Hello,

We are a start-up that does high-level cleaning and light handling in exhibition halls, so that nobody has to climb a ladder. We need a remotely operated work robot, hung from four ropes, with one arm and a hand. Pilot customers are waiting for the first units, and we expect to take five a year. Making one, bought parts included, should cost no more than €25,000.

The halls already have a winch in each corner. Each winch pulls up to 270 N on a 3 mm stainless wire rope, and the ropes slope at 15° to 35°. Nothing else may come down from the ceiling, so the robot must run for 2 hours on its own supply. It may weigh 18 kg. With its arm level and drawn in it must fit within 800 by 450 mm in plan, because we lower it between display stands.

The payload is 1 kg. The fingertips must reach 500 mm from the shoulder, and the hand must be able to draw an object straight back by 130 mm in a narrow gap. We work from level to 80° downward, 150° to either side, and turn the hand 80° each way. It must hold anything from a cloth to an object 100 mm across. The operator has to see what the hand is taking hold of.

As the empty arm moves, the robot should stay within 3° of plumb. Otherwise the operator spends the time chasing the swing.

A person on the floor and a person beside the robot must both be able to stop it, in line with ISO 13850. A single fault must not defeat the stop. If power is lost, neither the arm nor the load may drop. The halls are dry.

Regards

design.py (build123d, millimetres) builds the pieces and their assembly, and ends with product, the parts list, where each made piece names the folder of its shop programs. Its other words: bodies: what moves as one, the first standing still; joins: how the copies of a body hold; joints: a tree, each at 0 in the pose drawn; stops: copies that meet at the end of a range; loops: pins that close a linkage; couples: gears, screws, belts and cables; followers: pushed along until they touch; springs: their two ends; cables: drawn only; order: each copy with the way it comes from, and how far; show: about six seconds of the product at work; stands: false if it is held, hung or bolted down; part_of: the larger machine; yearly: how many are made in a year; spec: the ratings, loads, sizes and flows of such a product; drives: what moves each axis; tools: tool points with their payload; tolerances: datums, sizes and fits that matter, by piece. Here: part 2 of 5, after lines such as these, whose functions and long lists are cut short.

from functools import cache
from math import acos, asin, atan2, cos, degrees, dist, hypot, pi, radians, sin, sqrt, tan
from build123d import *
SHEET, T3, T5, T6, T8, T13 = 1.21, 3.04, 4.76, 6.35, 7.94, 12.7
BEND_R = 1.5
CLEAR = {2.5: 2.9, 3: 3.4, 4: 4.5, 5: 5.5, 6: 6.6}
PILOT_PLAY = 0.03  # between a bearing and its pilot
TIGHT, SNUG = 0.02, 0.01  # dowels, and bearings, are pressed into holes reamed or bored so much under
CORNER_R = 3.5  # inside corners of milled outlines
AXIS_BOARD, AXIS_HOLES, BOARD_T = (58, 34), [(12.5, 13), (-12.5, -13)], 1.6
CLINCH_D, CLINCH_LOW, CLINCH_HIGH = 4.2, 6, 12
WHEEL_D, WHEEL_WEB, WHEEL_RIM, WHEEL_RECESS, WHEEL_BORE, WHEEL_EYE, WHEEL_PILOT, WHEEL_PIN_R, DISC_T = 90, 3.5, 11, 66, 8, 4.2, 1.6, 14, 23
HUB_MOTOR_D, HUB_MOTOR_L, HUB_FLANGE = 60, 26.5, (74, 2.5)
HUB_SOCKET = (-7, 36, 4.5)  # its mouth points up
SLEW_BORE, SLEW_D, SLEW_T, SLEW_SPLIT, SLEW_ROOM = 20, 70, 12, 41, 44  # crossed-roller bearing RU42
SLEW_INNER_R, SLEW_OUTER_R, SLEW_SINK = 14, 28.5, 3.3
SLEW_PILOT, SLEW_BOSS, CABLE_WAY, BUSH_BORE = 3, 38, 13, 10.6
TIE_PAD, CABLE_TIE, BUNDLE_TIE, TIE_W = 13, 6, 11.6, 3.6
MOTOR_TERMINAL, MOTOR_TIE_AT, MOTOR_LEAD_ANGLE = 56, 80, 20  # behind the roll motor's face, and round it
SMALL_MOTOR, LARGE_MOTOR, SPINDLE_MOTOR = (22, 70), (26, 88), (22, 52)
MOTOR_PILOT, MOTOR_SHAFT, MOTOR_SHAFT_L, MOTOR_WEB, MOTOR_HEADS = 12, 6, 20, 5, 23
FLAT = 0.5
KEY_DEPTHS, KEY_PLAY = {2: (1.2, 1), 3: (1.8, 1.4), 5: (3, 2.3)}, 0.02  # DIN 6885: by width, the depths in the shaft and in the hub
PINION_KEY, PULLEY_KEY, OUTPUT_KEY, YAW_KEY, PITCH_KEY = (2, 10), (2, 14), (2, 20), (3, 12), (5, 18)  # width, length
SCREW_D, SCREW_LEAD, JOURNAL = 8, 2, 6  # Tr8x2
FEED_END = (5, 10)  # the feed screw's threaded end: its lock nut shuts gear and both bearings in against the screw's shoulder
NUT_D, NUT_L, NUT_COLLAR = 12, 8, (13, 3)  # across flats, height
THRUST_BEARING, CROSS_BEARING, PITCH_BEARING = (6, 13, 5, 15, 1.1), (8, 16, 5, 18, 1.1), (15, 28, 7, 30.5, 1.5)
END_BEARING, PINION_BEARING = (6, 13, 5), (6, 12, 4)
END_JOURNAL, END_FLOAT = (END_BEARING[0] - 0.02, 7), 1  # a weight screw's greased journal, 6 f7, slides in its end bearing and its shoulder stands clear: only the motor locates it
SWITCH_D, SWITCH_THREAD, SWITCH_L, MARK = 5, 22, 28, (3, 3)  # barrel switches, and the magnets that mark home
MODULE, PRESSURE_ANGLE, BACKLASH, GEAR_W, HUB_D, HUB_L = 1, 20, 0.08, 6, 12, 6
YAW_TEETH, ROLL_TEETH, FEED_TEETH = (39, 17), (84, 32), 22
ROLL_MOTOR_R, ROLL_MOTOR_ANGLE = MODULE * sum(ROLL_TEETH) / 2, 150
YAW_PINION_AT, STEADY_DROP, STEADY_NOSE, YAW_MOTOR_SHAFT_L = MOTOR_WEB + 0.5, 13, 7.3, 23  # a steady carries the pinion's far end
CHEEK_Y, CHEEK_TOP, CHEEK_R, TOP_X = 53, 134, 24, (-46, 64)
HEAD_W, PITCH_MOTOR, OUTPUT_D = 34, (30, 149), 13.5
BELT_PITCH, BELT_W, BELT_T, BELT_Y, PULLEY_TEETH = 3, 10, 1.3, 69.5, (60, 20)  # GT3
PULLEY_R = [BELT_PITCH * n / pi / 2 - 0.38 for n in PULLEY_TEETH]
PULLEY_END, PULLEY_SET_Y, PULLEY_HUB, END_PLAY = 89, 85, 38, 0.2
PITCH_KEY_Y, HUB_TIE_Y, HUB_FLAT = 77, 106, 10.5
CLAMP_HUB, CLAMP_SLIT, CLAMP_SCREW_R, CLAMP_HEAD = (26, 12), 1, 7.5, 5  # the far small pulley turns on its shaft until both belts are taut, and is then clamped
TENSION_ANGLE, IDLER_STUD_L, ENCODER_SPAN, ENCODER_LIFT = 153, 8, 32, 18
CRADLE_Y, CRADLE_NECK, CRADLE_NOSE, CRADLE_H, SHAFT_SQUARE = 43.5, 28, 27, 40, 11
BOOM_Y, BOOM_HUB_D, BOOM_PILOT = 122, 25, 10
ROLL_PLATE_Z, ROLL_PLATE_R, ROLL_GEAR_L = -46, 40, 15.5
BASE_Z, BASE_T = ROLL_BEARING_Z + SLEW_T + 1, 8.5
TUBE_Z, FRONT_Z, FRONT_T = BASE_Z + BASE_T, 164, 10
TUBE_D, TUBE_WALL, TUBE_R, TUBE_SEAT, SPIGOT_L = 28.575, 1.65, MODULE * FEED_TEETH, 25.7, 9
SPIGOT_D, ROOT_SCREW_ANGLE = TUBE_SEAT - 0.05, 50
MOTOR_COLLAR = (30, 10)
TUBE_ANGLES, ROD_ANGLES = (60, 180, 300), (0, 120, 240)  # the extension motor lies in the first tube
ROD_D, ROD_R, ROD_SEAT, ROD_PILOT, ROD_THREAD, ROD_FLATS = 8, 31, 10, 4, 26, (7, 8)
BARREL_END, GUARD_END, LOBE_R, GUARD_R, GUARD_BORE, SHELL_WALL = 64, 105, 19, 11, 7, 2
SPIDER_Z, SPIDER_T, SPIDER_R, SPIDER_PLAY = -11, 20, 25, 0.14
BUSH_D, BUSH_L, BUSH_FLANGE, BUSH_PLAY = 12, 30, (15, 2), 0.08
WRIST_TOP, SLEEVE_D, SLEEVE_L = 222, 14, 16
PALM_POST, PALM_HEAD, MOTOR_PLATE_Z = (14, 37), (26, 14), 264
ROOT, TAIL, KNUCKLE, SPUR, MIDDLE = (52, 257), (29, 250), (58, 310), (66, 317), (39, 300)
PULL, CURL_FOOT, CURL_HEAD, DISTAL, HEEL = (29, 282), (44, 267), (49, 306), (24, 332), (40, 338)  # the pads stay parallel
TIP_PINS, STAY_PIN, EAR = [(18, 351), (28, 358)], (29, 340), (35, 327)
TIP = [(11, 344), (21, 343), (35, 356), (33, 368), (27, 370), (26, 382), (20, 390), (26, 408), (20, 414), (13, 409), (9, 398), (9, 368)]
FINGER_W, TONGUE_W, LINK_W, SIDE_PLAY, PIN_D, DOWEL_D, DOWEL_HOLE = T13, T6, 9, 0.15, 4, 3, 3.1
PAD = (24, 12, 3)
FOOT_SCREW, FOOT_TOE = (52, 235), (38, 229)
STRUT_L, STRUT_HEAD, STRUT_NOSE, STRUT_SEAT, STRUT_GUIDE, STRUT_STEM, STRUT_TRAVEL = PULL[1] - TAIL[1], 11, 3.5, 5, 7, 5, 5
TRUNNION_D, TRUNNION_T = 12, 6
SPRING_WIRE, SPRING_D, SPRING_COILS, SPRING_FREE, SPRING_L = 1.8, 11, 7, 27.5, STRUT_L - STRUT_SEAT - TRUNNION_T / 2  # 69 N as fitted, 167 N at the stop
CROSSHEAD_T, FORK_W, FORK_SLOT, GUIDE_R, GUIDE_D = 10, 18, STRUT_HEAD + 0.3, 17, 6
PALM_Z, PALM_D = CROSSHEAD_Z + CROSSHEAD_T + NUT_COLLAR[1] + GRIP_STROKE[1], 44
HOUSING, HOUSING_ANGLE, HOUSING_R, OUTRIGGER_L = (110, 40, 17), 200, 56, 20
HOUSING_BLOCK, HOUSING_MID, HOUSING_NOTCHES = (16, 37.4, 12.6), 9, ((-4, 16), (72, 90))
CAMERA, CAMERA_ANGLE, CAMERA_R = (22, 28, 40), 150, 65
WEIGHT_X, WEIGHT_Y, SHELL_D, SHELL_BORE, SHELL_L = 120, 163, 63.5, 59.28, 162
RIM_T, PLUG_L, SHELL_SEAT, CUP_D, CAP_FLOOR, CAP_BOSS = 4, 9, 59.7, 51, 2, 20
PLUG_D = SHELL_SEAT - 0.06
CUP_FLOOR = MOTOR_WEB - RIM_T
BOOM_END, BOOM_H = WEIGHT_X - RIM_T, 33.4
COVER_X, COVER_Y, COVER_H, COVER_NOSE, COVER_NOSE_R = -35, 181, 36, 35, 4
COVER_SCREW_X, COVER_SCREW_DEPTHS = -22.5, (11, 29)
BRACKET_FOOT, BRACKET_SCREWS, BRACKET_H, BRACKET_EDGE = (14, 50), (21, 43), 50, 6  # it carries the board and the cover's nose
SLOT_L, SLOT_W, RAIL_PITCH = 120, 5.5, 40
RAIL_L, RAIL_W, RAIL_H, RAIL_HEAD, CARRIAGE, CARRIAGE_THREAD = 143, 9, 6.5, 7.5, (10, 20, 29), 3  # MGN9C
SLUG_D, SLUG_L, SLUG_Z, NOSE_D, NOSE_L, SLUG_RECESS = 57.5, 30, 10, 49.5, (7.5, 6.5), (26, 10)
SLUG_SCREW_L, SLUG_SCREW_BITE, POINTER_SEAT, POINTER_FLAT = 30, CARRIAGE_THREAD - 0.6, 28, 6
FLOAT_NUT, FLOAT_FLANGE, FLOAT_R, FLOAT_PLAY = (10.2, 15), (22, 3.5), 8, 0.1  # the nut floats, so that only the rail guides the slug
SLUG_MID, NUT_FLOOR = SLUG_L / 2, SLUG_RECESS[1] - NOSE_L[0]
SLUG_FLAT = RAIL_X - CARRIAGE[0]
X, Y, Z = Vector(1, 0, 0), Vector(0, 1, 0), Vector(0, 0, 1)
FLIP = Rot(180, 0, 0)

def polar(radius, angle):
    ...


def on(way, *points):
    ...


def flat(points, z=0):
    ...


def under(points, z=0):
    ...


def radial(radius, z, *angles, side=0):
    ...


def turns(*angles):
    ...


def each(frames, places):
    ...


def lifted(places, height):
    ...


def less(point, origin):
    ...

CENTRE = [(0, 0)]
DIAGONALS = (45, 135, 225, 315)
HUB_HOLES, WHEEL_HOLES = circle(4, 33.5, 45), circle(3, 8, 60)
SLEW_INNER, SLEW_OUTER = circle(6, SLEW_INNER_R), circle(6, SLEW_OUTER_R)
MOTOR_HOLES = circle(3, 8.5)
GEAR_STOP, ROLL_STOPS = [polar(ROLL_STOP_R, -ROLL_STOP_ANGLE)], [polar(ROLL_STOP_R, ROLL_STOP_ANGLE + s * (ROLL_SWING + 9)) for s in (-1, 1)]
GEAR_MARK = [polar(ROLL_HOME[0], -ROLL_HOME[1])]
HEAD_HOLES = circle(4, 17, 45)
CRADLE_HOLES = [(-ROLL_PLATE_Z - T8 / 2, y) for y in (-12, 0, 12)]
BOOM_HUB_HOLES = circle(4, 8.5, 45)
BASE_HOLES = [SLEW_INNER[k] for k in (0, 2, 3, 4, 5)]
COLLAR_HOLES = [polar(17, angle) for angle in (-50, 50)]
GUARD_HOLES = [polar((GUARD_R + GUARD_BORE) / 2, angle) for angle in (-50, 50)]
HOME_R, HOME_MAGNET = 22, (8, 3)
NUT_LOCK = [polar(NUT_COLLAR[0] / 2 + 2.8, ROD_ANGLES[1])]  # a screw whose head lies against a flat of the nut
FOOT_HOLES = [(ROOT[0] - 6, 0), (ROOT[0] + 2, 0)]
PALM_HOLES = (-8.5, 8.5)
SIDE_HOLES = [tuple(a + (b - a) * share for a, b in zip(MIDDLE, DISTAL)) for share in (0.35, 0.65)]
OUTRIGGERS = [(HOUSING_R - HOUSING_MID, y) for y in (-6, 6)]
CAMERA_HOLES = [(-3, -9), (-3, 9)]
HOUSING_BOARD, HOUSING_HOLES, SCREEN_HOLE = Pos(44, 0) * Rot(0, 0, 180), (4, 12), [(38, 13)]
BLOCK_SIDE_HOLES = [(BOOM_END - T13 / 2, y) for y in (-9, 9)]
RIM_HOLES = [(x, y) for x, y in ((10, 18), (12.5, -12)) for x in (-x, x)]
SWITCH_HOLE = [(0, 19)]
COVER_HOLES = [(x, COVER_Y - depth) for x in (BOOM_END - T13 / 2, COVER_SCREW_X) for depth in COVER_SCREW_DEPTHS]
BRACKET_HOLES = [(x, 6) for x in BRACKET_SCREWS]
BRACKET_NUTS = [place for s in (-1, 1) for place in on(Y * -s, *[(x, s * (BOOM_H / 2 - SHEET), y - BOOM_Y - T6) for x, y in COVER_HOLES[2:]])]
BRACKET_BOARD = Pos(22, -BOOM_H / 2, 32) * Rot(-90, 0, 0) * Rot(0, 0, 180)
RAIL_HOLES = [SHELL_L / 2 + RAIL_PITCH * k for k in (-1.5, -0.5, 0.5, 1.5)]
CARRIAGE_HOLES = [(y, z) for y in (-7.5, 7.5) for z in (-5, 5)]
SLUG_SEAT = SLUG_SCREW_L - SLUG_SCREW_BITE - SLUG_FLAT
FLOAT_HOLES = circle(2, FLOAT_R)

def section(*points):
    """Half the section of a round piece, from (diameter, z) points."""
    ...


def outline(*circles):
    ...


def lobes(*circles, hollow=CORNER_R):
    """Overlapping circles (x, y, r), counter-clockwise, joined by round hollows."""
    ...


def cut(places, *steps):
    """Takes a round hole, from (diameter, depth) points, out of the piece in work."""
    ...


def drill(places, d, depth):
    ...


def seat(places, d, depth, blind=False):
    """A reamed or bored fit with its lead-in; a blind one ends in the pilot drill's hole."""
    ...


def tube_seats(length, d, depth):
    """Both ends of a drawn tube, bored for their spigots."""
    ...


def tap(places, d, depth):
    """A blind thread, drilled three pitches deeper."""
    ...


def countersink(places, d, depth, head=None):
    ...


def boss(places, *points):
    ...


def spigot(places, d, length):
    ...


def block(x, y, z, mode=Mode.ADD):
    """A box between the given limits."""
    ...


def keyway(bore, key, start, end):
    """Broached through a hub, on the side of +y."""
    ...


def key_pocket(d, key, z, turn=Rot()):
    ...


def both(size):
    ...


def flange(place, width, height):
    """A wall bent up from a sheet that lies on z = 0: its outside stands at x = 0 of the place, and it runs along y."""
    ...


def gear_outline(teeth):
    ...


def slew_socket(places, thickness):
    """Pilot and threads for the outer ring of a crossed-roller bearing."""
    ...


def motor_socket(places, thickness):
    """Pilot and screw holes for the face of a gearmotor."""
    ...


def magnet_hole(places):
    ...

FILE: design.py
TO_FRONT = Rot(0, 0, 90)  # the pitch shaft's key lies in line with the flat for the cable tie


def make_pitch_shaft():
    neck, end, d, square = PULLEY_END - CRADLE_Y, BOOM_Y - CRADLE_Y, PITCH_BEARING[0] - 0.01, SHAFT_SQUARE - PILOT_PLAY
    with BuildPart() as piece:
        revolve(section((0, 0), (square - 1, 0), (d, 1.2), (d, neck), (BOOM_HUB_D, neck), (BOOM_HUB_D, end), (0, end)), Axis.Z)
        with BuildSketch():
            Circle(d)
            Rectangle(square, square, mode=Mode.SUBTRACT)
        extrude(amount=T8, mode=Mode.SUBTRACT)
        spigot(flat(CENTRE, end), BOOM_PILOT - PILOT_PLAY, 3)
        tap(flat(BOOM_HUB_HOLES, end), 4, 11)
        drill(radial(square / 2, T8 / 2, 90), 4, square)
        key_pocket(PITCH_BEARING[0], PITCH_KEY, PITCH_KEY_Y - CRADLE_Y, TO_FRONT)
        block((-BOOM_HUB_D, -HUB_FLAT), both(BOOM_HUB_D), [HUB_TIE_Y - CRADLE_Y + z for z in both(TIE_PAD + 2)], Mode.SUBTRACT)
    return piece.part


def make_cradle_arm():
    h, neck, nose, rear = CRADLE_H / 2 - 2, CRADLE_NECK / 2, 3 - CRADLE_NOSE, -ROLL_PLATE_Z
    half = [(nose, 3 - neck, 3), (26, -neck - 6, -6), (36, -h, 2), (rear, -h, 2)]
    with BuildPart() as piece:
        extrude(outline(*half, *[(x, -y, r) for x, y, r in half[::-1]]), T8)
        block(both(SHAFT_SQUARE), both(SHAFT_SQUARE), (0, T8), Mode.SUBTRACT)
        drill(radial(neck, T8 / 2, 90, 270), CLEAR[4], neck)
        countersink(flat(CRADLE_HOLES, T8), 4, T8)
    return piece.part


ROLL_MOUNT = Rot(0, 0, ROLL_MOTOR_ANGLE) * Pos(ROLL_MOTOR_R, 0)


def make_roll_plate():
    x, y = CRADLE_H / 2 - 2, CRADLE_Y - 2
    with BuildPart() as piece:
        extrude(outline((0, 0, ROLL_PLATE_R), (x, y, 2), (*polar(ROLL_MOTOR_R, ROLL_MOTOR_ANGLE), 14.5), (-x, -y, 2), (x, -y, 2)), T8)
        slew_socket(flat(CENTRE, T8), T8)
        drill(flat(ROLL_STOPS, T8), 2.5, T8)
        drill(lifted([ROLL_MOUNT], T8), LARGE_MOTOR[0] + 0.4, T8 - MOTOR_WEB)
        motor_socket(lifted([ROLL_MOUNT], MOTOR_WEB), MOTOR_WEB)
        for s in (-1, 1):
            tap(on(Y * s, *[(x, s * CRADLE_Y, T8 / 2) for _, x in CRADLE_HOLES]), 4, 7.2)
    return piece.part


def make_motor_collar():
    d, length = MOTOR_COLLAR
    return turned((LARGE_MOTOR[0] + 0.1, 0), (d, 0), (d, length - 0.5), (d - 1, length), (LARGE_MOTOR[0] + 0.1, length))


def make_roll_gear():
    with BuildPart() as piece:
        extrude(Pos(0, 0, ROLL_GEAR_L - GEAR_W) * gear_outline(ROLL_TEETH[0]), GEAR_W, Z)
        Cylinder(SLEW_BOSS / 2, ROLL_GEAR_L, align=(Align.CENTER, Align.CENTER, Align.MIN))
        spigot([FLIP], SLEW_BORE - PILOT_PLAY, SLEW_PILOT)
        seat(flat(CENTRE, ROLL_GEAR_L), CABLE_WAY, ROLL_GEAR_L + SLEW_PILOT)
        drill(flat(GEAR_STOP, ROLL_GEAR_L), 2.5, GEAR_W)
        magnet_hole(under(GEAR_MARK, ROLL_GEAR_L - GEAR_W))
        drill(flat(SLEW_INNER, ROLL_GEAR_L), CLEAR[3], ROLL_GEAR_L)
    return piece.part


# ---- Barrel and extension

TUBES, RODS = [polar(TUBE_R, a) for a in TUBE_ANGLES], [polar(ROD_R, a) for a in ROD_ANGLES]
TUBE_AT, ROD_AT = each(turns(*TUBE_ANGLES), [Pos(TUBE_R, 0)]), each(turns(*ROD_ANGLES), [Pos(ROD_R, 0)])
TUBE_PLAY = 0.3
ROOT_TURNS = each(TUBE_AT, turns(-ROOT_SCREW_ANGLE, ROOT_SCREW_ANGLE))  # two screws bear on each tube itself, and clamp it to its spigot
BASE_SLOT = outline((0, 0, 5), (*polar(TUBE_R - 3, TUBE_ANGLES[0]), 5))  # the extension motor's lead passes into its tube


def six_lobes(tube_r, rod_r):
    return lobes(*[c for rod, tube in zip(RODS, TUBES) for c in ((*rod, rod_r), (*tube, tube_r))])


def make_barrel_base():
    top = BASE_T + SPIGOT_L
    with BuildPart() as piece:
        extrude(six_lobes(LOBE_R, GUARD_R), BASE_T, Z)
        spigot(flat(TUBES, BASE_T), SPIGOT_D, SPIGOT_L)
        boss([FLIP], (0, 0), (SLEW_BOSS, 0), (SLEW_BOSS, 1), (0, 1))
        spigot(under(CENTRE, -1), SLEW_BORE - PILOT_PLAY, SLEW_PILOT)
        drill(flat(CENTRE, top), CABLE_WAY, top + 1 + SLEW_PILOT)
        drill(flat(CENTRE, BASE_T), CABLE_WAY + 5, 4)  # the home switch's lead passes under the lead nut
        extrude(BASE_SLOT, top, both=True, mode=Mode.SUBTRACT)
        drill(flat(BASE_HOLES, top), 6.2, top - 5)
        drill(flat(BASE_HOLES, 5), CLEAR[3], 6)
        tap(radial(TUBE_R + SPIGOT_D / 2, BASE_T + SPIGOT_L / 2, *TUBE_ANGLES), 3, 6.5)
        tap(each(ROOT_TURNS, radial(SPIGOT_D / 2, BASE_T + SPIGOT_L / 2, 0)), 4, 7.7)
    return piece.part


def make_arm_tube():
    length = FRONT_Z - TUBE_Z
    with BuildPart() as piece:
        revolve(section((TUBE_D - 2 * TUBE_WALL, 0), (TUBE_D, 0), (TUBE_D, length), (TUBE_D - 2 * TUBE_WALL, length)), Axis.Z)
        tube_seats(length, TUBE_SEAT, SPIGOT_L)
        for z in (SPIGOT_L / 2, length - SPIGOT_L / 2):
            drill(radial(TUBE_D / 2, z, 0), 3.2, 2 * TUBE_WALL)
        drill(radial(TUBE_D / 2, SPIGOT_L / 2, -ROOT_SCREW_ANGLE, ROOT_SCREW_ANGLE), 4.2, 2 * TUBE_WALL)
    return piece.part


def crescent(inner, outer, half_angle):
    ends = [[polar(r, a) for a in (-half_angle, 0, half_angle)] for r in (inner, outer)]
    return Face(Wire([Edge.make_three_point_arc(*ends[1]), Edge.make_line(ends[1][2], ends[0][2]),
                      Edge.make_three_point_arc(*ends[0][::-1]), Edge.make_line(ends[0][0], ends[1][0])]))


def make_barrel_shell():
    length, lip = BARREL_END - TUBE_Z, 10
    with BuildPart() as piece:
        with BuildSketch():
            add(six_lobes(LOBE_R, GUARD_R))
            Circle(SPIDER_R + 1.5, mode=Mode.SUBTRACT)
            with Locations(*TUBES):
                Circle(LOBE_R - SHELL_WALL, mode=Mode.SUBTRACT)
            with Locations(*ROD_AT):
                SlotCenterPoint((-5, 0), (0, 0), 2 * GUARD_BORE, mode=Mode.SUBTRACT)
        extrude(amount=length)
        for place in lifted(TUBE_AT, 0) + lifted(TUBE_AT, length - lip):
            extrude(place * crescent((TUBE_D + TUBE_PLAY) / 2, LOBE_R - 1, 80), lip, Z)
        for place in lifted(ROD_AT, length):
            extrude(place * crescent(GUARD_BORE, GUARD_R, 80), GUARD_END - BARREL_END, Z)
        drill(radial(TUBE_R + LOBE_R, SPIGOT_L / 2, *TUBE_ANGLES), CLEAR[3], 6)
        for place in each(ROOT_TURNS, radial(TUBE_D / 2 - 1, SPIGOT_L / 2, 0)):
            extrude(place * outline((0, 0, 4.1), (SPIGOT_L, 0, 4.1)), 8, mode=Mode.SUBTRACT)
        drill(each(TUBE_AT, flat(COLLAR_HOLES, length)) + each(ROD_AT, flat(GUARD_HOLES, GUARD_END - TUBE_Z)), 1.7, 8)
    return piece.part


def make_barrel_collar():
    with BuildPart() as piece:
        extrude(crescent((TUBE_D + TUBE_PLAY) / 2, LOBE_R + 1.5, 72), T5, Z)
        drill(flat(COLLAR_HOLES, T5), 2.4, T5)
    return piece.part


def make_guard_cap():
    with BuildPart() as piece:
        extrude(crescent(GUARD_BORE - 0.2, GUARD_R + 0.5, 80), T5, Z)
        drill(flat(GUARD_HOLES, T5), 2.4, T5)
    return piece.part


def make_front_plate():
    with BuildPart() as piece:
        extrude(six_lobes(16.3, 9), FRONT_T, Z)
        spigot(under(TUBES), SPIGOT_D, SPIGOT_L)
        drill(each(TUBE_AT[:1], under(CENTRE, -SPIGOT_L)), SMALL_MOTOR[0] + 0.4, SPIGOT_L + FRONT_T - MOTOR_WEB)
        motor_socket(lifted(TUBE_AT[:1], FRONT_T), MOTOR_WEB)
        seat(under(RODS), BUSH_D, FRONT_T)
        seat([FLIP], THRUST_BEARING[1] - SNUG, FRONT_T)
        seat(flat(CENTRE, FRONT_T), THRUST_BEARING[1] - SNUG, 1)
        tap(radial(TUBE_R + SPIGOT_D / 2, -SPIGOT_L / 2, *TUBE_ANGLES[1:]), 3, 6.5)
    return piece.part


def make_spider():
    with BuildPart() as piece:
        with BuildSketch() as plan:
            Circle(SPIDER_R)
            with Locations(*ROD_AT):
                SlotCenterPoint((-5, 0), (0, 0), 2 * GUARD_BORE - 1.4)
            with Locations(*TUBES):
                Circle((TUBE_D + SPIDER_PLAY) / 2, mode=Mode.SUBTRACT)
            corners = [v for v in plan.vertices() if abs(hypot(v.X, v.Y) - SPIDER_R) < 0.01]
            fillet([v for v in corners if min(dist((v.X, v.Y), rod) for rod in RODS) < 10], 4.2)
        extrude(amount=SPIDER_T)
        drill(flat(CENTRE, SPIDER_T), NUT_D, SPIDER_T)
        seat(flat(RODS, SPIDER_T), ROD_D, ROD_SEAT)
        drill(flat(RODS, SPIDER_T), CLEAR[4], SPIDER_T)
        drill(under([(HOME_R, 0)]), HOME_MAGNET[0] + 0.2, HOME_MAGNET[1])
        tap(under([(HOME_R, 0)], HOME_MAGNET[1]) + under(NUT_LOCK), 3, 8.5)
    return piece.part


# ---- Hand

HOUSING_TURN, CAMERA_AT = Rot(0, 0, HOUSING_ANGLE), Rot(0, 0, CAMERA_ANGLE) * Pos(CAMERA_R, 0)
GUIDES = [polar(GUIDE_R, a) for a in ROD_ANGLES]


def make_wrist_plate():
    ears = [place.position for place in each([HOUSING_TURN], flat(OUTRIGGERS)) + each([CAMERA_AT], flat(CAMERA_HOLES))]
    with BuildPart() as piece:
        with BuildSketch() as plan:
            Circle(ROD_R + SLEEVE_D / 2)
            with Locations(*turns(*TUBE_ANGLES)):
                SlotCenterPoint((FOOT_HOLES[1][0] - 15, 0), FOOT_HOLES[1], FINGER_W)
            add(outline((0, 0, 20), (ears[2].X, ears[2].Y, 5), (ears[3].X, ears[3].Y, 5)))
            add(outline((0, 0, 20), (ears[0].X, ears[0].Y, 5), (ears[1].X, ears[1].Y, 5)))
            Circle(SPINDLE_MOTOR[0] / 2 + 9, mode=Mode.SUBTRACT)
        extrude(amount=T6)
        seat(under(RODS), ROD_D, ROD_PILOT)
        drill(flat(RODS, T6), 5.2, T6)
        drill(each(turns(*TUBE_ANGLES), flat(FOOT_HOLES, T6)) + each([CAMERA_AT], flat(CAMERA_HOLES, T6)), CLEAR[3], T6)
        drill(each([HOUSING_TURN], flat(OUTRIGGERS, T6)), 4, T6)
    return piece.part


def make_rod_sleeve():
    with BuildPart() as piece:
        revolve(section((5.2, 0), (SLEEVE_D - 1, 0), (SLEEVE_D, 0.5), (SLEEVE_D, SLEEVE_L - 0.5), (SLEEVE_D - 1, SLEEVE_L), (5.2, SLEEVE_L)), Axis.Z)
    return piece.part


def make_palm_post():
    w, h = PALM_POST
    head, neck = PALM_HEAD[0] / 2 - 2, h - PALM_HEAD[1]
    with BuildPart() as piece:
        extrude(outline((-w / 2, 0, 0), (w / 2, 0, 0), (w / 2 + CORNER_R, neck - CORNER_R, -CORNER_R), (head, neck + 2, 2), (head, h - 2, 2),
                        (-head, h - 2, 2), (-head, neck + 2, 2), (-w / 2 - CORNER_R, neck - CORNER_R, -CORNER_R)), w)
        drill(flat([(x, MOTOR_PLATE_Z + T8 / 2 - WRIST_TOP - SLEEVE_L) for x in PALM_HOLES], w), CLEAR[4], w)
        tap(on(-Y, (0, 0, w / 2)), 5, 10)
    return piece.part


def make_motor_plate():
    edge = ROD_R - PALM_POST[0] / 2
    with BuildPart() as piece:
        with BuildSketch():
            Polygon(*[p.position for p in each(turns(*ROD_ANGLES), flat([(edge, y) for y in both(PALM_HEAD[0])]))], align=None)
            with Locations(*[polar(PULL[0] + 4, angle) for angle in TUBE_ANGLES]):  # room for springs and trunnions
                Circle(FINGER_W, mode=Mode.SUBTRACT)
        extrude(amount=T8)
        drill(flat(CENTRE, T8), MOTOR_HEADS, T8 - MOTOR_WEB)
        motor_socket(lifted(turns(TUBE_ANGLES[0]), MOTOR_WEB), MOTOR_WEB)
        drill(flat(GUIDES, T8), 3, T8)
        for side in PALM_HOLES:
            tap(radial(edge, T8 / 2, *ROD_ANGLES, side=side), 4, 7.2)
    return piece.part


def make_crosshead():
    w, slot, tip, r = FORK_W / 2, FORK_SLOT / 2, PULL[0] + 4, 3.3
    floor = PULL[0] - slot - 0.5 + r
    prong = [(19, -w - r, -r), (tip - 1, 1 - w, 1), (tip - 1, -slot - 1, 1), (floor, r - slot, -r)]
    arm = [*prong, *[(x, -y, radius) for x, y, radius in prong[::-1]], (*polar(GUIDE_R, 60), 5.5)]
    with BuildPart() as piece:
        extrude(outline(*[(*polar(hypot(x, y), degrees(atan2(y, x)) + angle), radius) for angle in TUBE_ANGLES for x, y, radius in arm]), CROSSHEAD_T)
        drill(flat(CENTRE, CROSSHEAD_T), NUT_D, CROSSHEAD_T)
        seat(flat(GUIDES, CROSSHEAD_T), GUIDE_D, CROSSHEAD_T)
        seat(each(turns(*TUBE_ANGLES), on(Y, (PULL[0], w, CROSSHEAD_T / 2))), DOWEL_D - TIGHT, FORK_W)
    return piece.part


def make_strut():
    """From its hinge at z = 0: the spring's seat and guide, and the stem on which the trunnion slides."""
    guide, end, stem = STRUT_L - TRUNNION_T / 2 - STRUT_TRAVEL, STRUT_L + TRUNNION_T / 2, STRUT_STEM - 0.05
    with BuildPart() as piece:
        revolve(section((0, -STRUT_NOSE), (STRUT_HEAD - 1, -STRUT_NOSE), (STRUT_HEAD, 0.5 - STRUT_NOSE), (STRUT_HEAD, STRUT_SEAT), (STRUT_GUIDE, STRUT_SEAT),
                        (STRUT_GUIDE, guide), (0, guide)), Axis.Z)
        spigot(flat(CENTRE, guide), stem, end - guide)
        tap(flat(CENTRE, end), 3, 6)
        drill(radial(STRUT_HEAD / 2, 0, 90), DOWEL_HOLE, STRUT_HEAD)
    return piece.part


def make_trunnion():
    with BuildPart() as piece:
        Cylinder(TRUNNION_D / 2, FINGER_W)
        spigot(flat(CENTRE, FINGER_W / 2) + under(CENTRE, -FINGER_W / 2), PIN_D - 0.04, T3)
        for s in (-1, 1):
            block(both(TRUNNION_D), sorted((s * TRUNNION_T / 2, s * TRUNNION_D)), both(FINGER_W), Mode.SUBTRACT)
        seat(on(Y, (0, TRUNNION_T / 2, 0)), STRUT_STEM, TRUNNION_T)
    return piece.part


def make_finger_spring():
    return sleeve(SPRING_D - 2 * SPRING_WIRE, SPRING_D, SPRING_L)


def make_palm_pillar():
    top, d = PALM_Z - MOTOR_PLATE_Z - T8, GUIDE_D - 0.06
    with BuildPart() as piece:
        revolve(section((3.2, 0), (d, 0), (d, top - 0.3), (d - 0.6, top), (3.2, top)), Axis.Z)
    return piece.part


def make_palm():
    with BuildPart() as piece:
        Cylinder(PALM_D / 2, T3, align=(Align.CENTER, Align.CENTER, Align.MIN))
        drill(flat(GUIDES, T3), CLEAR[3], T3)
        drill(flat(CENTRE, T3), SCREW_D + 1, T3)
    return piece.part


def link(origin, *circles):
    """An outline along finger points, each (point, radius), about the link's own origin."""
    return outline(*[(*less(point, origin), radius) for point, radius in circles])


def pin_holes(origin, points, d, thickness, z=0):
    """Holes that a dowel is pressed into have a lead-in."""
    (seat if d == DOWEL_D - TIGHT else drill)(flat([less(point, origin) for point in points], z + thickness), d, thickness)


def make_finger_post():
    r = LINK_W / 2
    with BuildPart() as piece:
        extrude(link(ROOT, ((FOOT_HOLES[0][0] - 4, WRIST_TOP), 0), ((FOOT_HOLES[1][0] + 4, WRIST_TOP), 0), ((ROOT[0] + 2, WRIST_TOP + 12), 4), (ROOT, r),
                     ((ROOT[0] - r - 5, WRIST_TOP + 20), -5), ((FOOT_HOLES[0][0], WRIST_TOP + 9), 4)), FINGER_W / 2, both=True)
        extrude(link(ROOT, (ROOT, r), (CURL_FOOT, 3.5)), TONGUE_W / 2, both=True)
        pin_holes(ROOT, [ROOT], PIN_D, FINGER_W, -FINGER_W / 2)
        pin_holes(ROOT, [CURL_FOOT], DOWEL_HOLE, TONGUE_W, -TONGUE_W / 2)
        pin_holes(ROOT, [FOOT_SCREW], 3, FINGER_W, -FINGER_W / 2)
        tap(on(-Y, *[(*less((x, WRIST_TOP), ROOT), 0) for x, _ in FOOT_HOLES]), 3, 7)
    return piece.part


def make_finger_foot():
    with BuildPart() as piece:
        extrude(link(FOOT_SCREW, (FOOT_SCREW, 5), (FOOT_TOE, 6.5)), T3)
        pin_holes(FOOT_SCREW, [FOOT_SCREW], CLEAR[3], T3)
    return piece.part


def make_proximal_link():
    with BuildPart() as piece:
        with BuildSketch():
            for a, b in ((TAIL, ROOT), (ROOT, KNUCKLE), (KNUCKLE, MIDDLE), (KNUCKLE, SPUR)):
                add(link(ROOT, (a, LINK_W / 2), (b, LINK_W / 2)))
        extrude(amount=T3)
        pin_holes(ROOT, [TAIL, ROOT, KNUCKLE, MIDDLE, SPUR], PIN_D, T3)
    return piece.part


def straight_link(a, b, holes, width, thickness):
    with BuildPart() as piece:
        extrude(link(a, (a, width / 2), (b, width / 2)), thickness)
        for point, d in zip((a, b), holes):
            pin_holes(a, [point], d, thickness)
    return piece.part


def make_curl_link():
    return straight_link(CURL_FOOT, CURL_HEAD, (DOWEL_D - TIGHT, DOWEL_D - TIGHT), 7, T3)


def make_tip_link():
    return straight_link(SPUR, HEEL, (PIN_D, PIN_D), 7.5, FINGER_W)


def make_middle_phalanx():  # each finger's joints are coupled, so it doesn't wrap round what it holds
    r = LINK_W / 2
    with BuildPart() as piece:
        with BuildSketch():
            for a, b, radius in ((MIDDLE, DISTAL, r), (SIDE_HOLES[0], CURL_HEAD, 3.5), (SIDE_HOLES[1], EAR, 3.5)):
                add(link(MIDDLE, (a, r), (b, radius)))
        extrude(amount=T6)
        pin_holes(MIDDLE, [MIDDLE, DISTAL], PIN_D, T6)
        pin_holes(MIDDLE, [CURL_HEAD], DOWEL_HOLE, T6)
        pin_holes(MIDDLE, [*SIDE_HOLES, EAR], 2.5, T6)
    return piece.part


def make_phalanx_side():
    with BuildPart() as piece:
        extrude(link(MIDDLE, (MIDDLE, LINK_W / 2), (DISTAL, LINK_W / 2)), T3)
        pin_holes(MIDDLE, [MIDDLE, DISTAL], PIN_D, T3)
        pin_holes(MIDDLE, SIDE_HOLES, CLEAR[2.5], T3)
    return piece.part


def make_distal_plate():
    with BuildPart() as piece:
        extrude(link(DISTAL, *[(point, LINK_W / 2) for point in (DISTAL, HEEL, *TIP_PINS[::-1])]), T3)
        pin_holes(DISTAL, [DISTAL, HEEL, STAY_PIN, *TIP_PINS], PIN_D, T3)
    return piece.part


def make_fingertip():
    half = FINGER_W / 2 + SIDE_PLAY
    with BuildPart() as piece:
        with BuildSketch() as plan:
            Polygon(*[less(point, DISTAL) for point in TIP], align=None)
            fillet(plan.vertices(), 2.5)
        extrude(amount=half, both=True)
        chamfer(piece.edges().filter_by(Plane.XY), 0.8)
        pin_holes(DISTAL, TIP_PINS, PIN_D + 0.2, 2 * half, -half)
    return piece.part


def pad(thickness):
    with BuildPart() as piece:
        with BuildSketch():
            RectangleRounded(*PAD[:2], 2)
        extrude(amount=thickness)
    return piece.part


def make_finger_pad():
    return pad(PAD[2])


def make_pad_plate():
    return pad(SHEET)


HOUSING_SCREWS = [place for s in (-1, 1) for place in on(Y * s, *[(HOUSING[0] - x, s * HOUSING[1] / 2, HOUSING_MID) for x in HOUSING_HOLES])]


def make_hand_housing():
    length, width, height = HOUSING
    with BuildPart() as piece:
        block((0, length), both(width - 2 * (BEND_R + SHEET)), (0, SHEET))
        for turn in turns(90, 270):
            flange(Pos(length / 2, 0) * turn * Pos(width / 2, 0), length, height)
        with BuildSketch(Plane.XZ):  # the cables' ways in and out
            for start, end in HOUSING_NOTCHES:
                with Locations(((start + end) / 2, height)):
                    RectangleRounded(end - start, 2 * (height - 7), 3)
        extrude(amount=width, mode=Mode.SUBTRACT)
        drill(HOUSING_SCREWS, CLEAR[3], SHEET)
        drill(each([HOUSING_BOARD], flat(AXIS_HOLES, SHEET)) + flat(SCREEN_HOLE, SHEET), CLINCH_D, SHEET)
    return piece.part


def make_housing_plate():
    _, width, height = HOUSING
    with BuildPart() as piece:
        with BuildSketch():
            with Locations(((height + 1 - HOUSING_BLOCK[2]) / 2, 0)):
                RectangleRounded(height + 1, width, 2)
        extrude(amount=T3)
        drill(flat([(0, y) for _, y in OUTRIGGERS], T3), CLEAR[4], T3)
    return piece.part


def make_housing_block():
    length, width, height = HOUSING_BLOCK
    with BuildPart() as piece:
        block(both(height), both(width), (0, length))
        drill(flat([(0, y) for _, y in OUTRIGGERS], length), CLEAR[4], length)
        for s in (-1, 1):
            tap(on(Y * s, *[(0, s * width / 2, z) for z in HOUSING_HOLES]), 3, 6)
    return piece.part


# ---- Booms

def make_boom_plate():
    with BuildPart() as piece:
        extrude(outline((0, 0, BOOM_H / 2), (BOOM_END, -BOOM_H / 2, 0), (BOOM_END, BOOM_H / 2, 0)), T6)
        seat(flat(CENTRE, T6), BOOM_PILOT, T6)
        drill(flat(BOOM_HUB_HOLES, T6), CLEAR[4], T6)
        countersink(flat(BLOCK_SIDE_HOLES, T6), 4, T6)
        drill(each([FLIP], flat(BRACKET_HOLES)), 3, T6)
    return piece.part


def make_board_bracket():
    """A channel on the boom plate: one wall carries the board, and both reach forward to the cover's screws."""
    (start, end), root, nose = BRACKET_FOOT, BEND_R + SHEET + 2, COVER_SCREW_X - BRACKET_EDGE
    chin = COVER_HOLES[3][1] - BOOM_Y - T6 - BRACKET_EDGE
    walls = {-1: [(start, root), (end, root), (end, BRACKET_H), (nose, BRACKET_H), (nose, chin)],
             1: [(start, root), (end, root), (COVER_SCREW_X + BRACKET_EDGE, chin + 2 * BRACKET_EDGE), (COVER_SCREW_X + BRACKET_EDGE, BRACKET_H), (nose, BRACKET_H), (nose, chin)]}
    with BuildPart() as piece:
        block(BRACKET_FOOT, both(BOOM_H - 2 * (BEND_R + SHEET)), (0, SHEET))
        for side, corners in walls.items():
            flange(Pos((start + end) / 2, 0) * Rot(0, 0, 90 * side) * Pos(BOOM_H / 2, 0), end - start, root)
            with BuildSketch(Plane.XZ.offset(-side * BOOM_H / 2)) as wall:
                Polygon(*corners, align=None)
                fillet([v for v in wall.vertices() if v.Y > root + 1], 2)
            extrude(amount=side * SHEET)
        drill(flat(BRACKET_HOLES, SHEET), CLEAR[3], SHEET)
        drill(BRACKET_NUTS + each([BRACKET_BOARD], flat(AXIS_HOLES, SHEET)), CLINCH_D, SHEET)
    return piece.part

def make_boom_block():
    inner, outer, h = WEIGHT_Y - BOOM_Y - T6, WEIGHT_Y - COVER_Y + SHEET + 0.2, BOOM_H / 2
    with BuildPart() as piece:
        extrude(outline((h, inner, 0), (-h, inner, 0), (2 - h, outer + 2, 2), (h - 2, outer + 2, 2)), T13)
        drill(flat(CENTRE, T13), SPINDLE_MOTOR[0] + 0.5, T13)
        drill(flat(RIM_HOLES, T13), 3, T13)
        drill(flat(SWITCH_HOLE, T13), SWITCH_D, T13)
        tap(on(Y, *[(x, inner, T13 / 2) for _, x in BLOCK_SIDE_HOLES]), 4, 9)
        for s in (-1, 1):
            tap(on(X * s, *[(s * h, WEIGHT_Y - y, T13 / 2) for _, y in COVER_HOLES[1:2]]), 3, 6)
            drill(on(X * s, *[(s * h, WEIGHT_Y - y, T13 / 2) for _, y in COVER_HOLES[:1]]), 3, h)
    return piece.part


COVER_SCREWS = [place for s in (-1, 1) for place in on(Y * s, *[(x, s * COVER_H / 2, COVER_Y - y) for x, y in COVER_HOLES])]


def make_boom_cover():
    r, depth = BEND_R + SHEET, COVER_Y - BOOM_Y
    start = COVER_X + r + 0.5
    with BuildPart() as piece:
        block((start, BOOM_END), both(COVER_H - 2 * r), (0, SHEET))
        block((COVER_X + r, start), both(COVER_H - 2 * r), (0, SHEET))
        for turn in turns(90, 270):
            flange(Pos((start + BOOM_END) / 2, 0) * turn * Pos(COVER_H / 2, 0), BOOM_END - start, depth)
        with BuildSketch(Plane.XZ):
            Polygon((start, COVER_NOSE), (0, depth), (start, depth), align=None)
        extrude(amount=COVER_H, both=True, mode=Mode.SUBTRACT)
        flange(Pos(COVER_X, 0) * Rot(0, 0, 180), COVER_H - 2 * r, COVER_NOSE)
        fillet([e for e in piece.edges().filter_by(Axis.X) if e.center().X < COVER_X + SHEET and e.center().Z > r + 1], COVER_NOSE_R)
        for s in (-1, 1):  # the sides close the nose's corners
            block((COVER_X, start), sorted((s * COVER_H / 2, s * (COVER_H / 2 - SHEET))), (r + 1, COVER_NOSE))
        drill(COVER_SCREWS, CLEAR[3], SHEET)
    return piece.part


def plug():
    """The spigot that enters a weight shell, with the threads through its wall."""
    spigot([Pos()], PLUG_D, PLUG_L)
    drill(radial(PLUG_D / 2, PLUG_L / 2, *DIAGONALS), 3, (PLUG_D - CUP_D) / 2 + 1)


def make_weight_flange():
    with BuildPart() as piece:
        revolve(section((0, -RIM_T), (SHELL_D - 2, -RIM_T), (SHELL_D, 1 - RIM_T), (SHELL_D, 0), (0, 0)), Axis.Z)
        plug()
        drill(flat(CENTRE, PLUG_L), CUP_D, PLUG_L - CUP_FLOOR)
        motor_socket(flat(CENTRE, CUP_FLOOR), MOTOR_WEB)
        countersink(flat(RIM_HOLES, CUP_FLOOR), 3, MOTOR_WEB)
        drill(flat(SWITCH_HOLE, CUP_FLOOR), CLEAR[SWITCH_D], MOTOR_WEB)
    return piece.part


def make_weight_cap():
    with BuildPart() as piece:
        plug()
        add(Pos(0, 0, CAP_FLOOR) * sleeve(CAP_BOSS, CUP_D, PLUG_L), mode=Mode.SUBTRACT)
        seat(flat(CENTRE, PLUG_L), END_BEARING[1] - SNUG, END_BEARING[2])
        drill(flat(CENTRE, PLUG_L), END_BEARING[1] - 2, PLUG_L)
    return piece.part


SHELL_SCREWS = radial(SHELL_D / 2, PLUG_L / 2, *DIAGONALS) + radial(SHELL_D / 2, SHELL_L - PLUG_L / 2, *DIAGONALS)
RAIL_SCREWS = [place for z in RAIL_HOLES for place in radial(SHELL_D / 2, z, 0)]


def make_weight_shell():
    with BuildPart() as piece:
        revolve(section((SHELL_BORE, 0), (SHELL_D, 0), (SHELL_D, SHELL_L), (SHELL_BORE, SHELL_L)), Axis.Z)
        tube_seats(SHELL_L, SHELL_SEAT, PLUG_L)
        with BuildSketch(Plane((0, SHELL_D / 2, SHELL_L / 2), x_dir=Z, z_dir=Y)):
            SlotOverall(SLOT_L, SLOT_W)
        extrude(amount=-5, mode=Mode.SUBTRACT)
        countersink(SHELL_SCREWS, 3, 4)
        countersink(RAIL_SCREWS, 4, 4, RAIL_HEAD + 0.1)
    return piece.part


SLUG_SCREWS = on(-X, *[(-SLUG_SEAT, y, SLUG_MID + z) for y, z in CARRIAGE_HOLES])


def make_slug():
    front, rear, (recess, depth), bore = -NOSE_L[0], SLUG_L + NOSE_L[1], SLUG_RECESS, FLOAT_NUT[0] + 0.8
    with BuildPart() as piece:
        revolve(section((0, front), (NOSE_D - 1, front), (NOSE_D, front + 0.5), (NOSE_D, 0), (SLUG_D - 1, 0), (SLUG_D, 0.5), (SLUG_D, SLUG_L - 0.5), (SLUG_D - 1, SLUG_L),
                        (NOSE_D, SLUG_L), (NOSE_D, rear - 0.5), (NOSE_D - 1, rear), (0, rear)), Axis.Z)
        cut(under(CENTRE, front), (recess, 0), (recess, depth), (bore, depth), (bore, rear - front), (0, rear - front))
        drill(flat(CENTRE, rear), CAP_BOSS + 2, NOSE_L[1] + 0.5)
        block((SLUG_FLAT, SLUG_D), both(SLUG_D), (front, rear), Mode.SUBTRACT)
        tap(under(FLOAT_HOLES, NUT_FLOOR), 2.5, 5.5)
        drill(SLUG_SCREWS, CLEAR[3], SLUG_D)
        drill(lifted(SLUG_SCREWS, SLUG_D / 2), 6.2, SLUG_D / 2)
        for s in (-1, 1):  # the pointer is screwed in on the slot's side
            block(both(SLUG_D), sorted((s * POINTER_SEAT, s * SLUG_D)), [SLUG_MID + z for z in both(POINTER_FLAT)], Mode.SUBTRACT)
        tap(radial(POINTER_SEAT, SLUG_MID, 90, 270), 2.5, 6)
    return piece.part


# ---- Bought parts, to their catalogue sizes

def turned(*points):
    with BuildPart() as piece:
        revolve(section(*points), Axis.Z)
    return piece.part


def sleeve(bore, d, length):
    return turned((bore, 0), (d, 0), (d, length), (bore, length))


def hexagon(across, z, height, mode=Mode.ADD):
    with BuildSketch(Plane.XY.offset(z)) as plan:
        RegularPolygon(across / 2, 6, major_radius=False)
    extrude(plan.sketch, height, mode=mode)


@cache
def fastener(name):
    """A screw or dowel by its standard name."""
    kind, size = name.split()
    d, length = map(float, size.lstrip("M").split("x"))
    tip = [(0, -length), (0.8 * d, -length), (d, 0.1 * d - length)]
    if kind == "ISO2338":
        return turned((0, 0), (0.8 * d, 0), (d, 0.1 * d), (d, length - 0.1 * d), (0.8 * d, length), (0, length))
    if kind == "TAPPING":
        return turned((0, -length), (0.4, -length), (d, 0.8 * d - length), (d, 0), (4.2, 0), (4.2, 1), (2.8, 1.8), (0, 1.8))
    cap = {2.5: 4.5, 3: 5.5, 4: 7}[d]
    head, key = {"ISO4762": ([(d, 0), (cap, 0), (cap, 0.9 * d), (cap - 0.2 * d, d), (0, d)], {2.5: 2, 3: 2.5, 4: 3}[d]),
                 "ISO7380": ([(d, 0), (1.9 * d, 0), (1.9 * d, 0.1 * d), (1.55 * d, 0.35 * d), (d, 0.55 * d), (0, 0.55 * d)], d / 2 + 0.5),
                 "ISO10642": ([(d, -0.62 * d), (2.24 * d, 0), (0, 0)], d / 2 + 0.5), "ISO4026": ([(d, 0), (0, 0)], d / 2)}[kind]
    with BuildPart() as piece:
        revolve(section(*tip, *head), Axis.Z)
        hexagon(key, head[-1][1], -0.35 * d, Mode.SUBTRACT)
    return piece.part


def make_rail_screw():
    with BuildPart() as piece:
        revolve(section((0, -8), (3.2, -8), (4, -7.6), (4, (4 - RAIL_HEAD) / 2 - 0.05), (RAIL_HEAD, -0.05), (0, -0.05)), Axis.Z)
        hexagon(3, 0, -1.5, Mode.SUBTRACT)
    return piece.part


def make_key(width, length):
    with BuildPart() as piece:
        with BuildSketch():
            SlotOverall(length, width - KEY_PLAY)
        extrude(amount=width)
    return piece.part


def make_inner_ring(bore, d, width, *_):
    return sleeve(bore, bore + 0.32 * (d - bore), width)


def make_outer_ring(bore, d, width, rim=None, rim_t=0):
    lip = [(d, width - rim_t), (rim, width - rim_t), (rim, width)] if rim else [(d, width)]
    inner = bore + 0.32 * (d - bore) + 0.1
    return turned((inner, 0), (d, 0), *lip, (inner, width))


def make_slew_inner():
    with BuildPart() as piece:
        add(sleeve(SLEW_BORE, SLEW_SPLIT, SLEW_T))
        drill(flat(SLEW_INNER, SLEW_T), 3, SLEW_T)
    return piece.part


def make_slew_outer():
    with BuildPart() as piece:
        add(sleeve(SLEW_SPLIT + 0.1, SLEW_D, SLEW_T))
        cut(flat(SLEW_OUTER, SLEW_T), (6.5, 0), (6.5, SLEW_SINK), (CLEAR[3], SLEW_SINK), (CLEAR[3], SLEW_T), (0, SLEW_T))
    return piece.part


def make_gearmotor(d, length, terminal=None):
    """Planetary head, motor and encoder behind the face at z = 0; the lead leaves at the end, or by a terminal on the side."""
    head, motor = -0.42 * length, 12 - length
    with BuildPart() as piece:
        revolve(section((0, -length), (d - 2, -length), (d, 1 - length), (d, motor - 1), (d - 1.5, motor - 1), (d - 1.5, motor), (d, motor), (d, head - 1), (d - 1, head - 1), (d - 1, head), (d, head), (d, 0),
                        (MOTOR_PILOT, 0), (MOTOR_PILOT, 1.5), (MOTOR_SHAFT + 0.1, 1.5), (MOTOR_SHAFT + 0.1, -10), (0, -10)), Axis.Z)
        drill(flat(MOTOR_HOLES), 2.5, 6)
        if terminal:
            with Locations(Rot(0, 0, MOTOR_LEAD_ANGLE) * Pos(d / 2, 0, -terminal)):
                Box(9, 5, 8, align=(Align.CENTER, Align.CENTER, Align.MIN))
    return piece.part


def flat_on(d, start, end):
    block((d / 2 - FLAT, d), both(d), (start, end), Mode.SUBTRACT)


def make_motor_shaft(length=MOTOR_SHAFT_L, key_at=None):
    with BuildPart() as piece:
        spigot(flat(CENTRE, -10), MOTOR_SHAFT, length + 10)
        key_pocket(MOTOR_SHAFT, PINION_KEY, key_at) if key_at else flat_on(MOTOR_SHAFT, 4, length)
    return piece.part


YAW_KEY_AT, ROLL_KEY_AT = YAW_PINION_AT + (HUB_L + GEAR_W) / 2, MOTOR_SHAFT_L - (HUB_L + GEAR_W) / 2


def make_spindle(length, d=0, journal=0):
    """The output of a spindle drive: a lead screw, which may end in a journal, d across."""
    end = [(SCREW_D, length), (d, length), (d, length + journal - 0.5), (d - 1, length + journal)] if journal else [(SCREW_D, length - 1), (SCREW_D - 2, length)]
    return turned((0, -10), (MOTOR_SHAFT, -10), (MOTOR_SHAFT, 2), (SCREW_D, 2), *end, (0, length + journal))


FEED_SCREW_L = FRONT_Z - THRUST_BEARING[4] - SPIDER_Z + NUT_COLLAR[1]
WEIGHT_SCREW_L, GRIP_SCREW_L = RIM_T + SHELL_L - PLUG_L - END_FLOAT, PALM_Z + 2 - MOTOR_PLATE_Z


FEED_STACK = FRONT_T + 2 * THRUST_BEARING[4] + HUB_L + GEAR_W  # both bearings and the gear
FEED_JOURNAL = round(FEED_STACK - 2)


def make_feed_screw():
    with BuildPart() as piece:
        spigot([FLIP], SCREW_D, FEED_SCREW_L)
        spigot([Pos()], JOURNAL, FEED_JOURNAL)
        flat_on(JOURNAL, 13, FEED_JOURNAL)
        spigot(flat(CENTRE, FEED_JOURNAL), FEED_END[0], FEED_END[1])
    return piece.part


def make_lead_nut():
    with BuildPart() as piece:
        hexagon(NUT_COLLAR[0], 0, NUT_COLLAR[1])
        spigot([FLIP], NUT_D, NUT_L)
        drill(flat(CENTRE, NUT_COLLAR[1]), SCREW_D, NUT_L + NUT_COLLAR[1])
    return piece.part


def make_floating_nut():
    (d, length), (rim, t) = FLOAT_NUT, FLOAT_FLANGE
    with BuildPart() as piece:
        revolve(section((SCREW_D, -t), (rim, -t), (rim, 0), (d, 0), (d, length - t), (SCREW_D, length - t)), Axis.Z)
        drill(flat(FLOAT_HOLES), 3.5, t)
    return piece.part


def make_float_screw():
    top = FLOAT_FLANGE[1] + FLOAT_PLAY
    with BuildPart() as piece:
        revolve(section((0, -4), (2, -4), (2.5, -3.7), (2.5, 0), (3, 0), (3, top), (5, top), (5, top + 2), (0, top + 2)), Axis.Z)
        hexagon(2, top + 2, -1.2, Mode.SUBTRACT)
    return piece.part


def make_clinch_nut():
    return turned((3, -0.9), (CLINCH_D, -0.9), (CLINCH_D, 0), (6.3, 0), (6.3, 1.5), (3, 1.5))


def make_home_magnet():
    with BuildPart() as piece:
        add(sleeve(CLEAR[3], *HOME_MAGNET))
        countersink([FLIP], 3, HOME_MAGNET[1])
    return piece.part


def make_wheel_stator():
    d, t = HUB_FLANGE
    with BuildPart() as piece:
        revolve(section((0, 0), (d, 0), (d, t), (HUB_MOTOR_D - 4, t), (HUB_MOTOR_D - 4, 5), (40, 5), (40, 14), (0, 14)), Axis.Z)
        x, y, z = HUB_SOCKET
        block((x, -x), (y - 5, y + 5), (0, 2 * z))
        block((x, x + 1), (y - 4, y + 4), (1, 2 * z - 1), Mode.SUBTRACT)
        drill(flat(HUB_HOLES, t), CLEAR[3], t)
    return piece.part


def make_wheel_rotor():
    back = 5.5 - HUB_MOTOR_L
    with BuildPart() as piece:
        revolve(section((0, 14 - HUB_MOTOR_L), (40.1, 14 - HUB_MOTOR_L), (40.1, back), (HUB_MOTOR_D, back), (HUB_MOTOR_D, -1), (HUB_MOTOR_D - 2, 0), (0, 0)), Axis.Z)
        spigot([Pos()], WHEEL_BORE - PILOT_PLAY, WHEEL_PILOT)
        drill(flat(WHEEL_HOLES), 3, 7.5)
        drill(flat(CENTRE, WHEEL_PILOT), 4, 11)
    return piece.part


def make_shoulder_motor():
    """Right-angle head on z = 0, with gearing, motor, brake and encoder along -x."""
    d, length = PITCH_MOTOR
    with BuildPart() as piece:
        block(both(HEAD_W), both(HEAD_W), (-HEAD_W, 0))
        fillet(piece.edges().filter_by(Axis.Z), 2)
        boss(on(-X, (0, 0, -HEAD_W / 2)), (0, 16), (d, 16), (d, 60), (d - 2, 60), (d - 2, 61), (d, 61), (d, 112), (d - 2, 112), (d - 2, 130),
             (d - 3, 130), (d - 3, 131), (d - 2, 131), (d - 2, length - 1), (d - 4, length), (0, length))
        spigot([Pos()], CROSS_BEARING[1] - PILOT_PLAY, 3)
        drill(flat(CENTRE, 3), OUTPUT_D + 0.1, HEAD_W + 3)
        drill(flat(HEAD_HOLES), 3, 7)
    return piece.part


def make_shoulder_output():
    with BuildPart() as piece:
        revolve(section((CROSS_BEARING[0], 0), (OUTPUT_D, 0), (OUTPUT_D, -HEAD_W), (18, -HEAD_W), (18, -HEAD_W - 8), (CROSS_BEARING[0], -HEAD_W - 8)), Axis.Z)
        keyway(CROSS_BEARING[0], OUTPUT_KEY, -HEAD_W - 8, 0)
        drill(radial(9, -HEAD_W - 4, 0), 4, 9)
    return piece.part


PINION_Y, PULLEY_Y = CHEEK_Y + T8 + CROSS_BEARING[4], CHEEK_Y + T8 + PITCH_BEARING[4] + END_PLAY
BELT_END = BELT_Y + BELT_W + 0.5
PINION_SET_Y, OUTPUT_SET_Y = PINION_Y + 3.5, CHEEK_Y - HEAD_W - 4
OUTPUT_KEY_Y, PULLEY_KEY_Y = CHEEK_Y - HEAD_W / 2, (PINION_Y + BELT_END) / 2


def make_cross_shaft():
    with BuildPart() as piece:
        spigot([FLIP], CROSS_BEARING[0], BELT_END)
        spigot([Pos()], CROSS_BEARING[0], BELT_END + CLAMP_HUB[1])
        key_pocket(CROSS_BEARING[0], PULLEY_KEY, -PULLEY_KEY_Y)
        key_pocket(CROSS_BEARING[0], OUTPUT_KEY, OUTPUT_KEY_Y)
    return piece.part


def pulley_teeth(size, start):
    r, teeth = PULLEY_R[size], PULLEY_TEETH[size]
    step, gap, edges = 360 / teeth, degrees(0.95 / r), []
    for k in range(teeth):
        a = step * k
        edges += [Edge.make_three_point_arc(polar(r, a - gap), polar(r - 1.1, a), polar(r, a + gap)),
                  Edge.make_three_point_arc(polar(r, a + gap), polar(r, a + step / 2), polar(r, a + step - gap))]
    extrude(Pos(0, 0, start) * Face(Wire(edges)), BELT_W + 1, Z)


LARGE_SET = radial(PULLEY_HUB / 2, PULLEY_SET_Y - PULLEY_Y, 0)
CLAMP_SCREW = on(Y, (CLAMP_SCREW_R, CLAMP_HEAD, BELT_END + CLAMP_HUB[1] - 4.5 - PINION_Y))


def make_large_pulley():
    a, b, end, rim = BELT_Y - 0.5 - PULLEY_Y, BELT_END - PULLEY_Y, PULLEY_END - PULLEY_Y, 2 * PULLEY_R[0] + 7
    with BuildPart() as piece:
        pulley_teeth(0, a)
        boss([Pos()], (0, 0), (19, 0), (19, a - 1.2), (rim, a - 1.2), (rim, a), (0, a))
        grooves = [(PULLEY_HUB - sink, b + 1.2 + 1.5 * k + z) for k in range(1, 5) for sink, z in ((0, -0.3), (0.6, 0), (0, 0.3))]
        boss([Pos()], (0, b), (rim, b), (rim, b + 1.2), (PULLEY_HUB, b + 1.2), *grooves, (PULLEY_HUB, end - 0.5), (PULLEY_HUB - 1, end), (0, end))
        seat(flat(CENTRE, end), PITCH_BEARING[0], end)
        keyway(PITCH_BEARING[0], PITCH_KEY, 0, end)
        drill(LARGE_SET, 4, PULLEY_HUB / 2)
    return piece.part


def small_pulley_blank():
    a = BELT_Y - 0.5 - PINION_Y
    pulley_teeth(1, a)
    boss([Pos()], (0, 0), (10, 0), (10, 0.5), (16, 0.5), (16, a), (0, a))


def make_small_pulley():
    with BuildPart() as piece:
        small_pulley_blank()
        drill([FLIP], CROSS_BEARING[0], BELT_END - PINION_Y)
        keyway(CROSS_BEARING[0], PULLEY_KEY, 0, BELT_END - PINION_Y)
        drill(radial(8, PINION_SET_Y - PINION_Y, 0), 3, 8)
    return piece.part


def make_clamp_pulley():
    (d, length), start = CLAMP_HUB, BELT_END - PINION_Y
    with BuildPart() as piece:
        small_pulley_blank()
        spigot(flat(CENTRE, start), d, length)
        drill([FLIP], CROSS_BEARING[0], start + length)
        block((0, d), both(CLAMP_SLIT), (start + 2, start + length), Mode.SUBTRACT)
        block((0, d), both(2 * d), (start + 2, start + 2 + CLAMP_SLIT), Mode.SUBTRACT)
        cut(lifted(CLAMP_SCREW, d), (7.5, 0), (7.5, d), (CLEAR[4], d), (CLEAR[4], d + CLAMP_HEAD), (4, d + CLAMP_HEAD), (4, 2 * d), (0, 2 * d))
    return piece.part


IDLER_Y = CHEEK_Y + T8 + T5


def make_idler_stud():
    with BuildPart() as piece:
        revolve(section((0, -IDLER_STUD_L), (5, -IDLER_STUD_L), (5, 0), (8, 0), (8, 12), (0, 12)), Axis.Z)
        hexagon(10, 0, 2)
    return piece.part


def make_idler_wheel():
    a, b, rim = BELT_Y - 0.5 - IDLER_Y, BELT_END - IDLER_Y, 2 * PULLEY_R[1] + 4
    with BuildPart() as piece:
        pulley_teeth(1, a)
        boss([Pos()], (0, a - 1), (rim, a - 1), (rim, a), (0, a))
        boss([Pos()], (0, b), (rim, b), (rim, b + 1), (0, b + 1))
        drill([FLIP], 8.1, 12)
    return piece.part
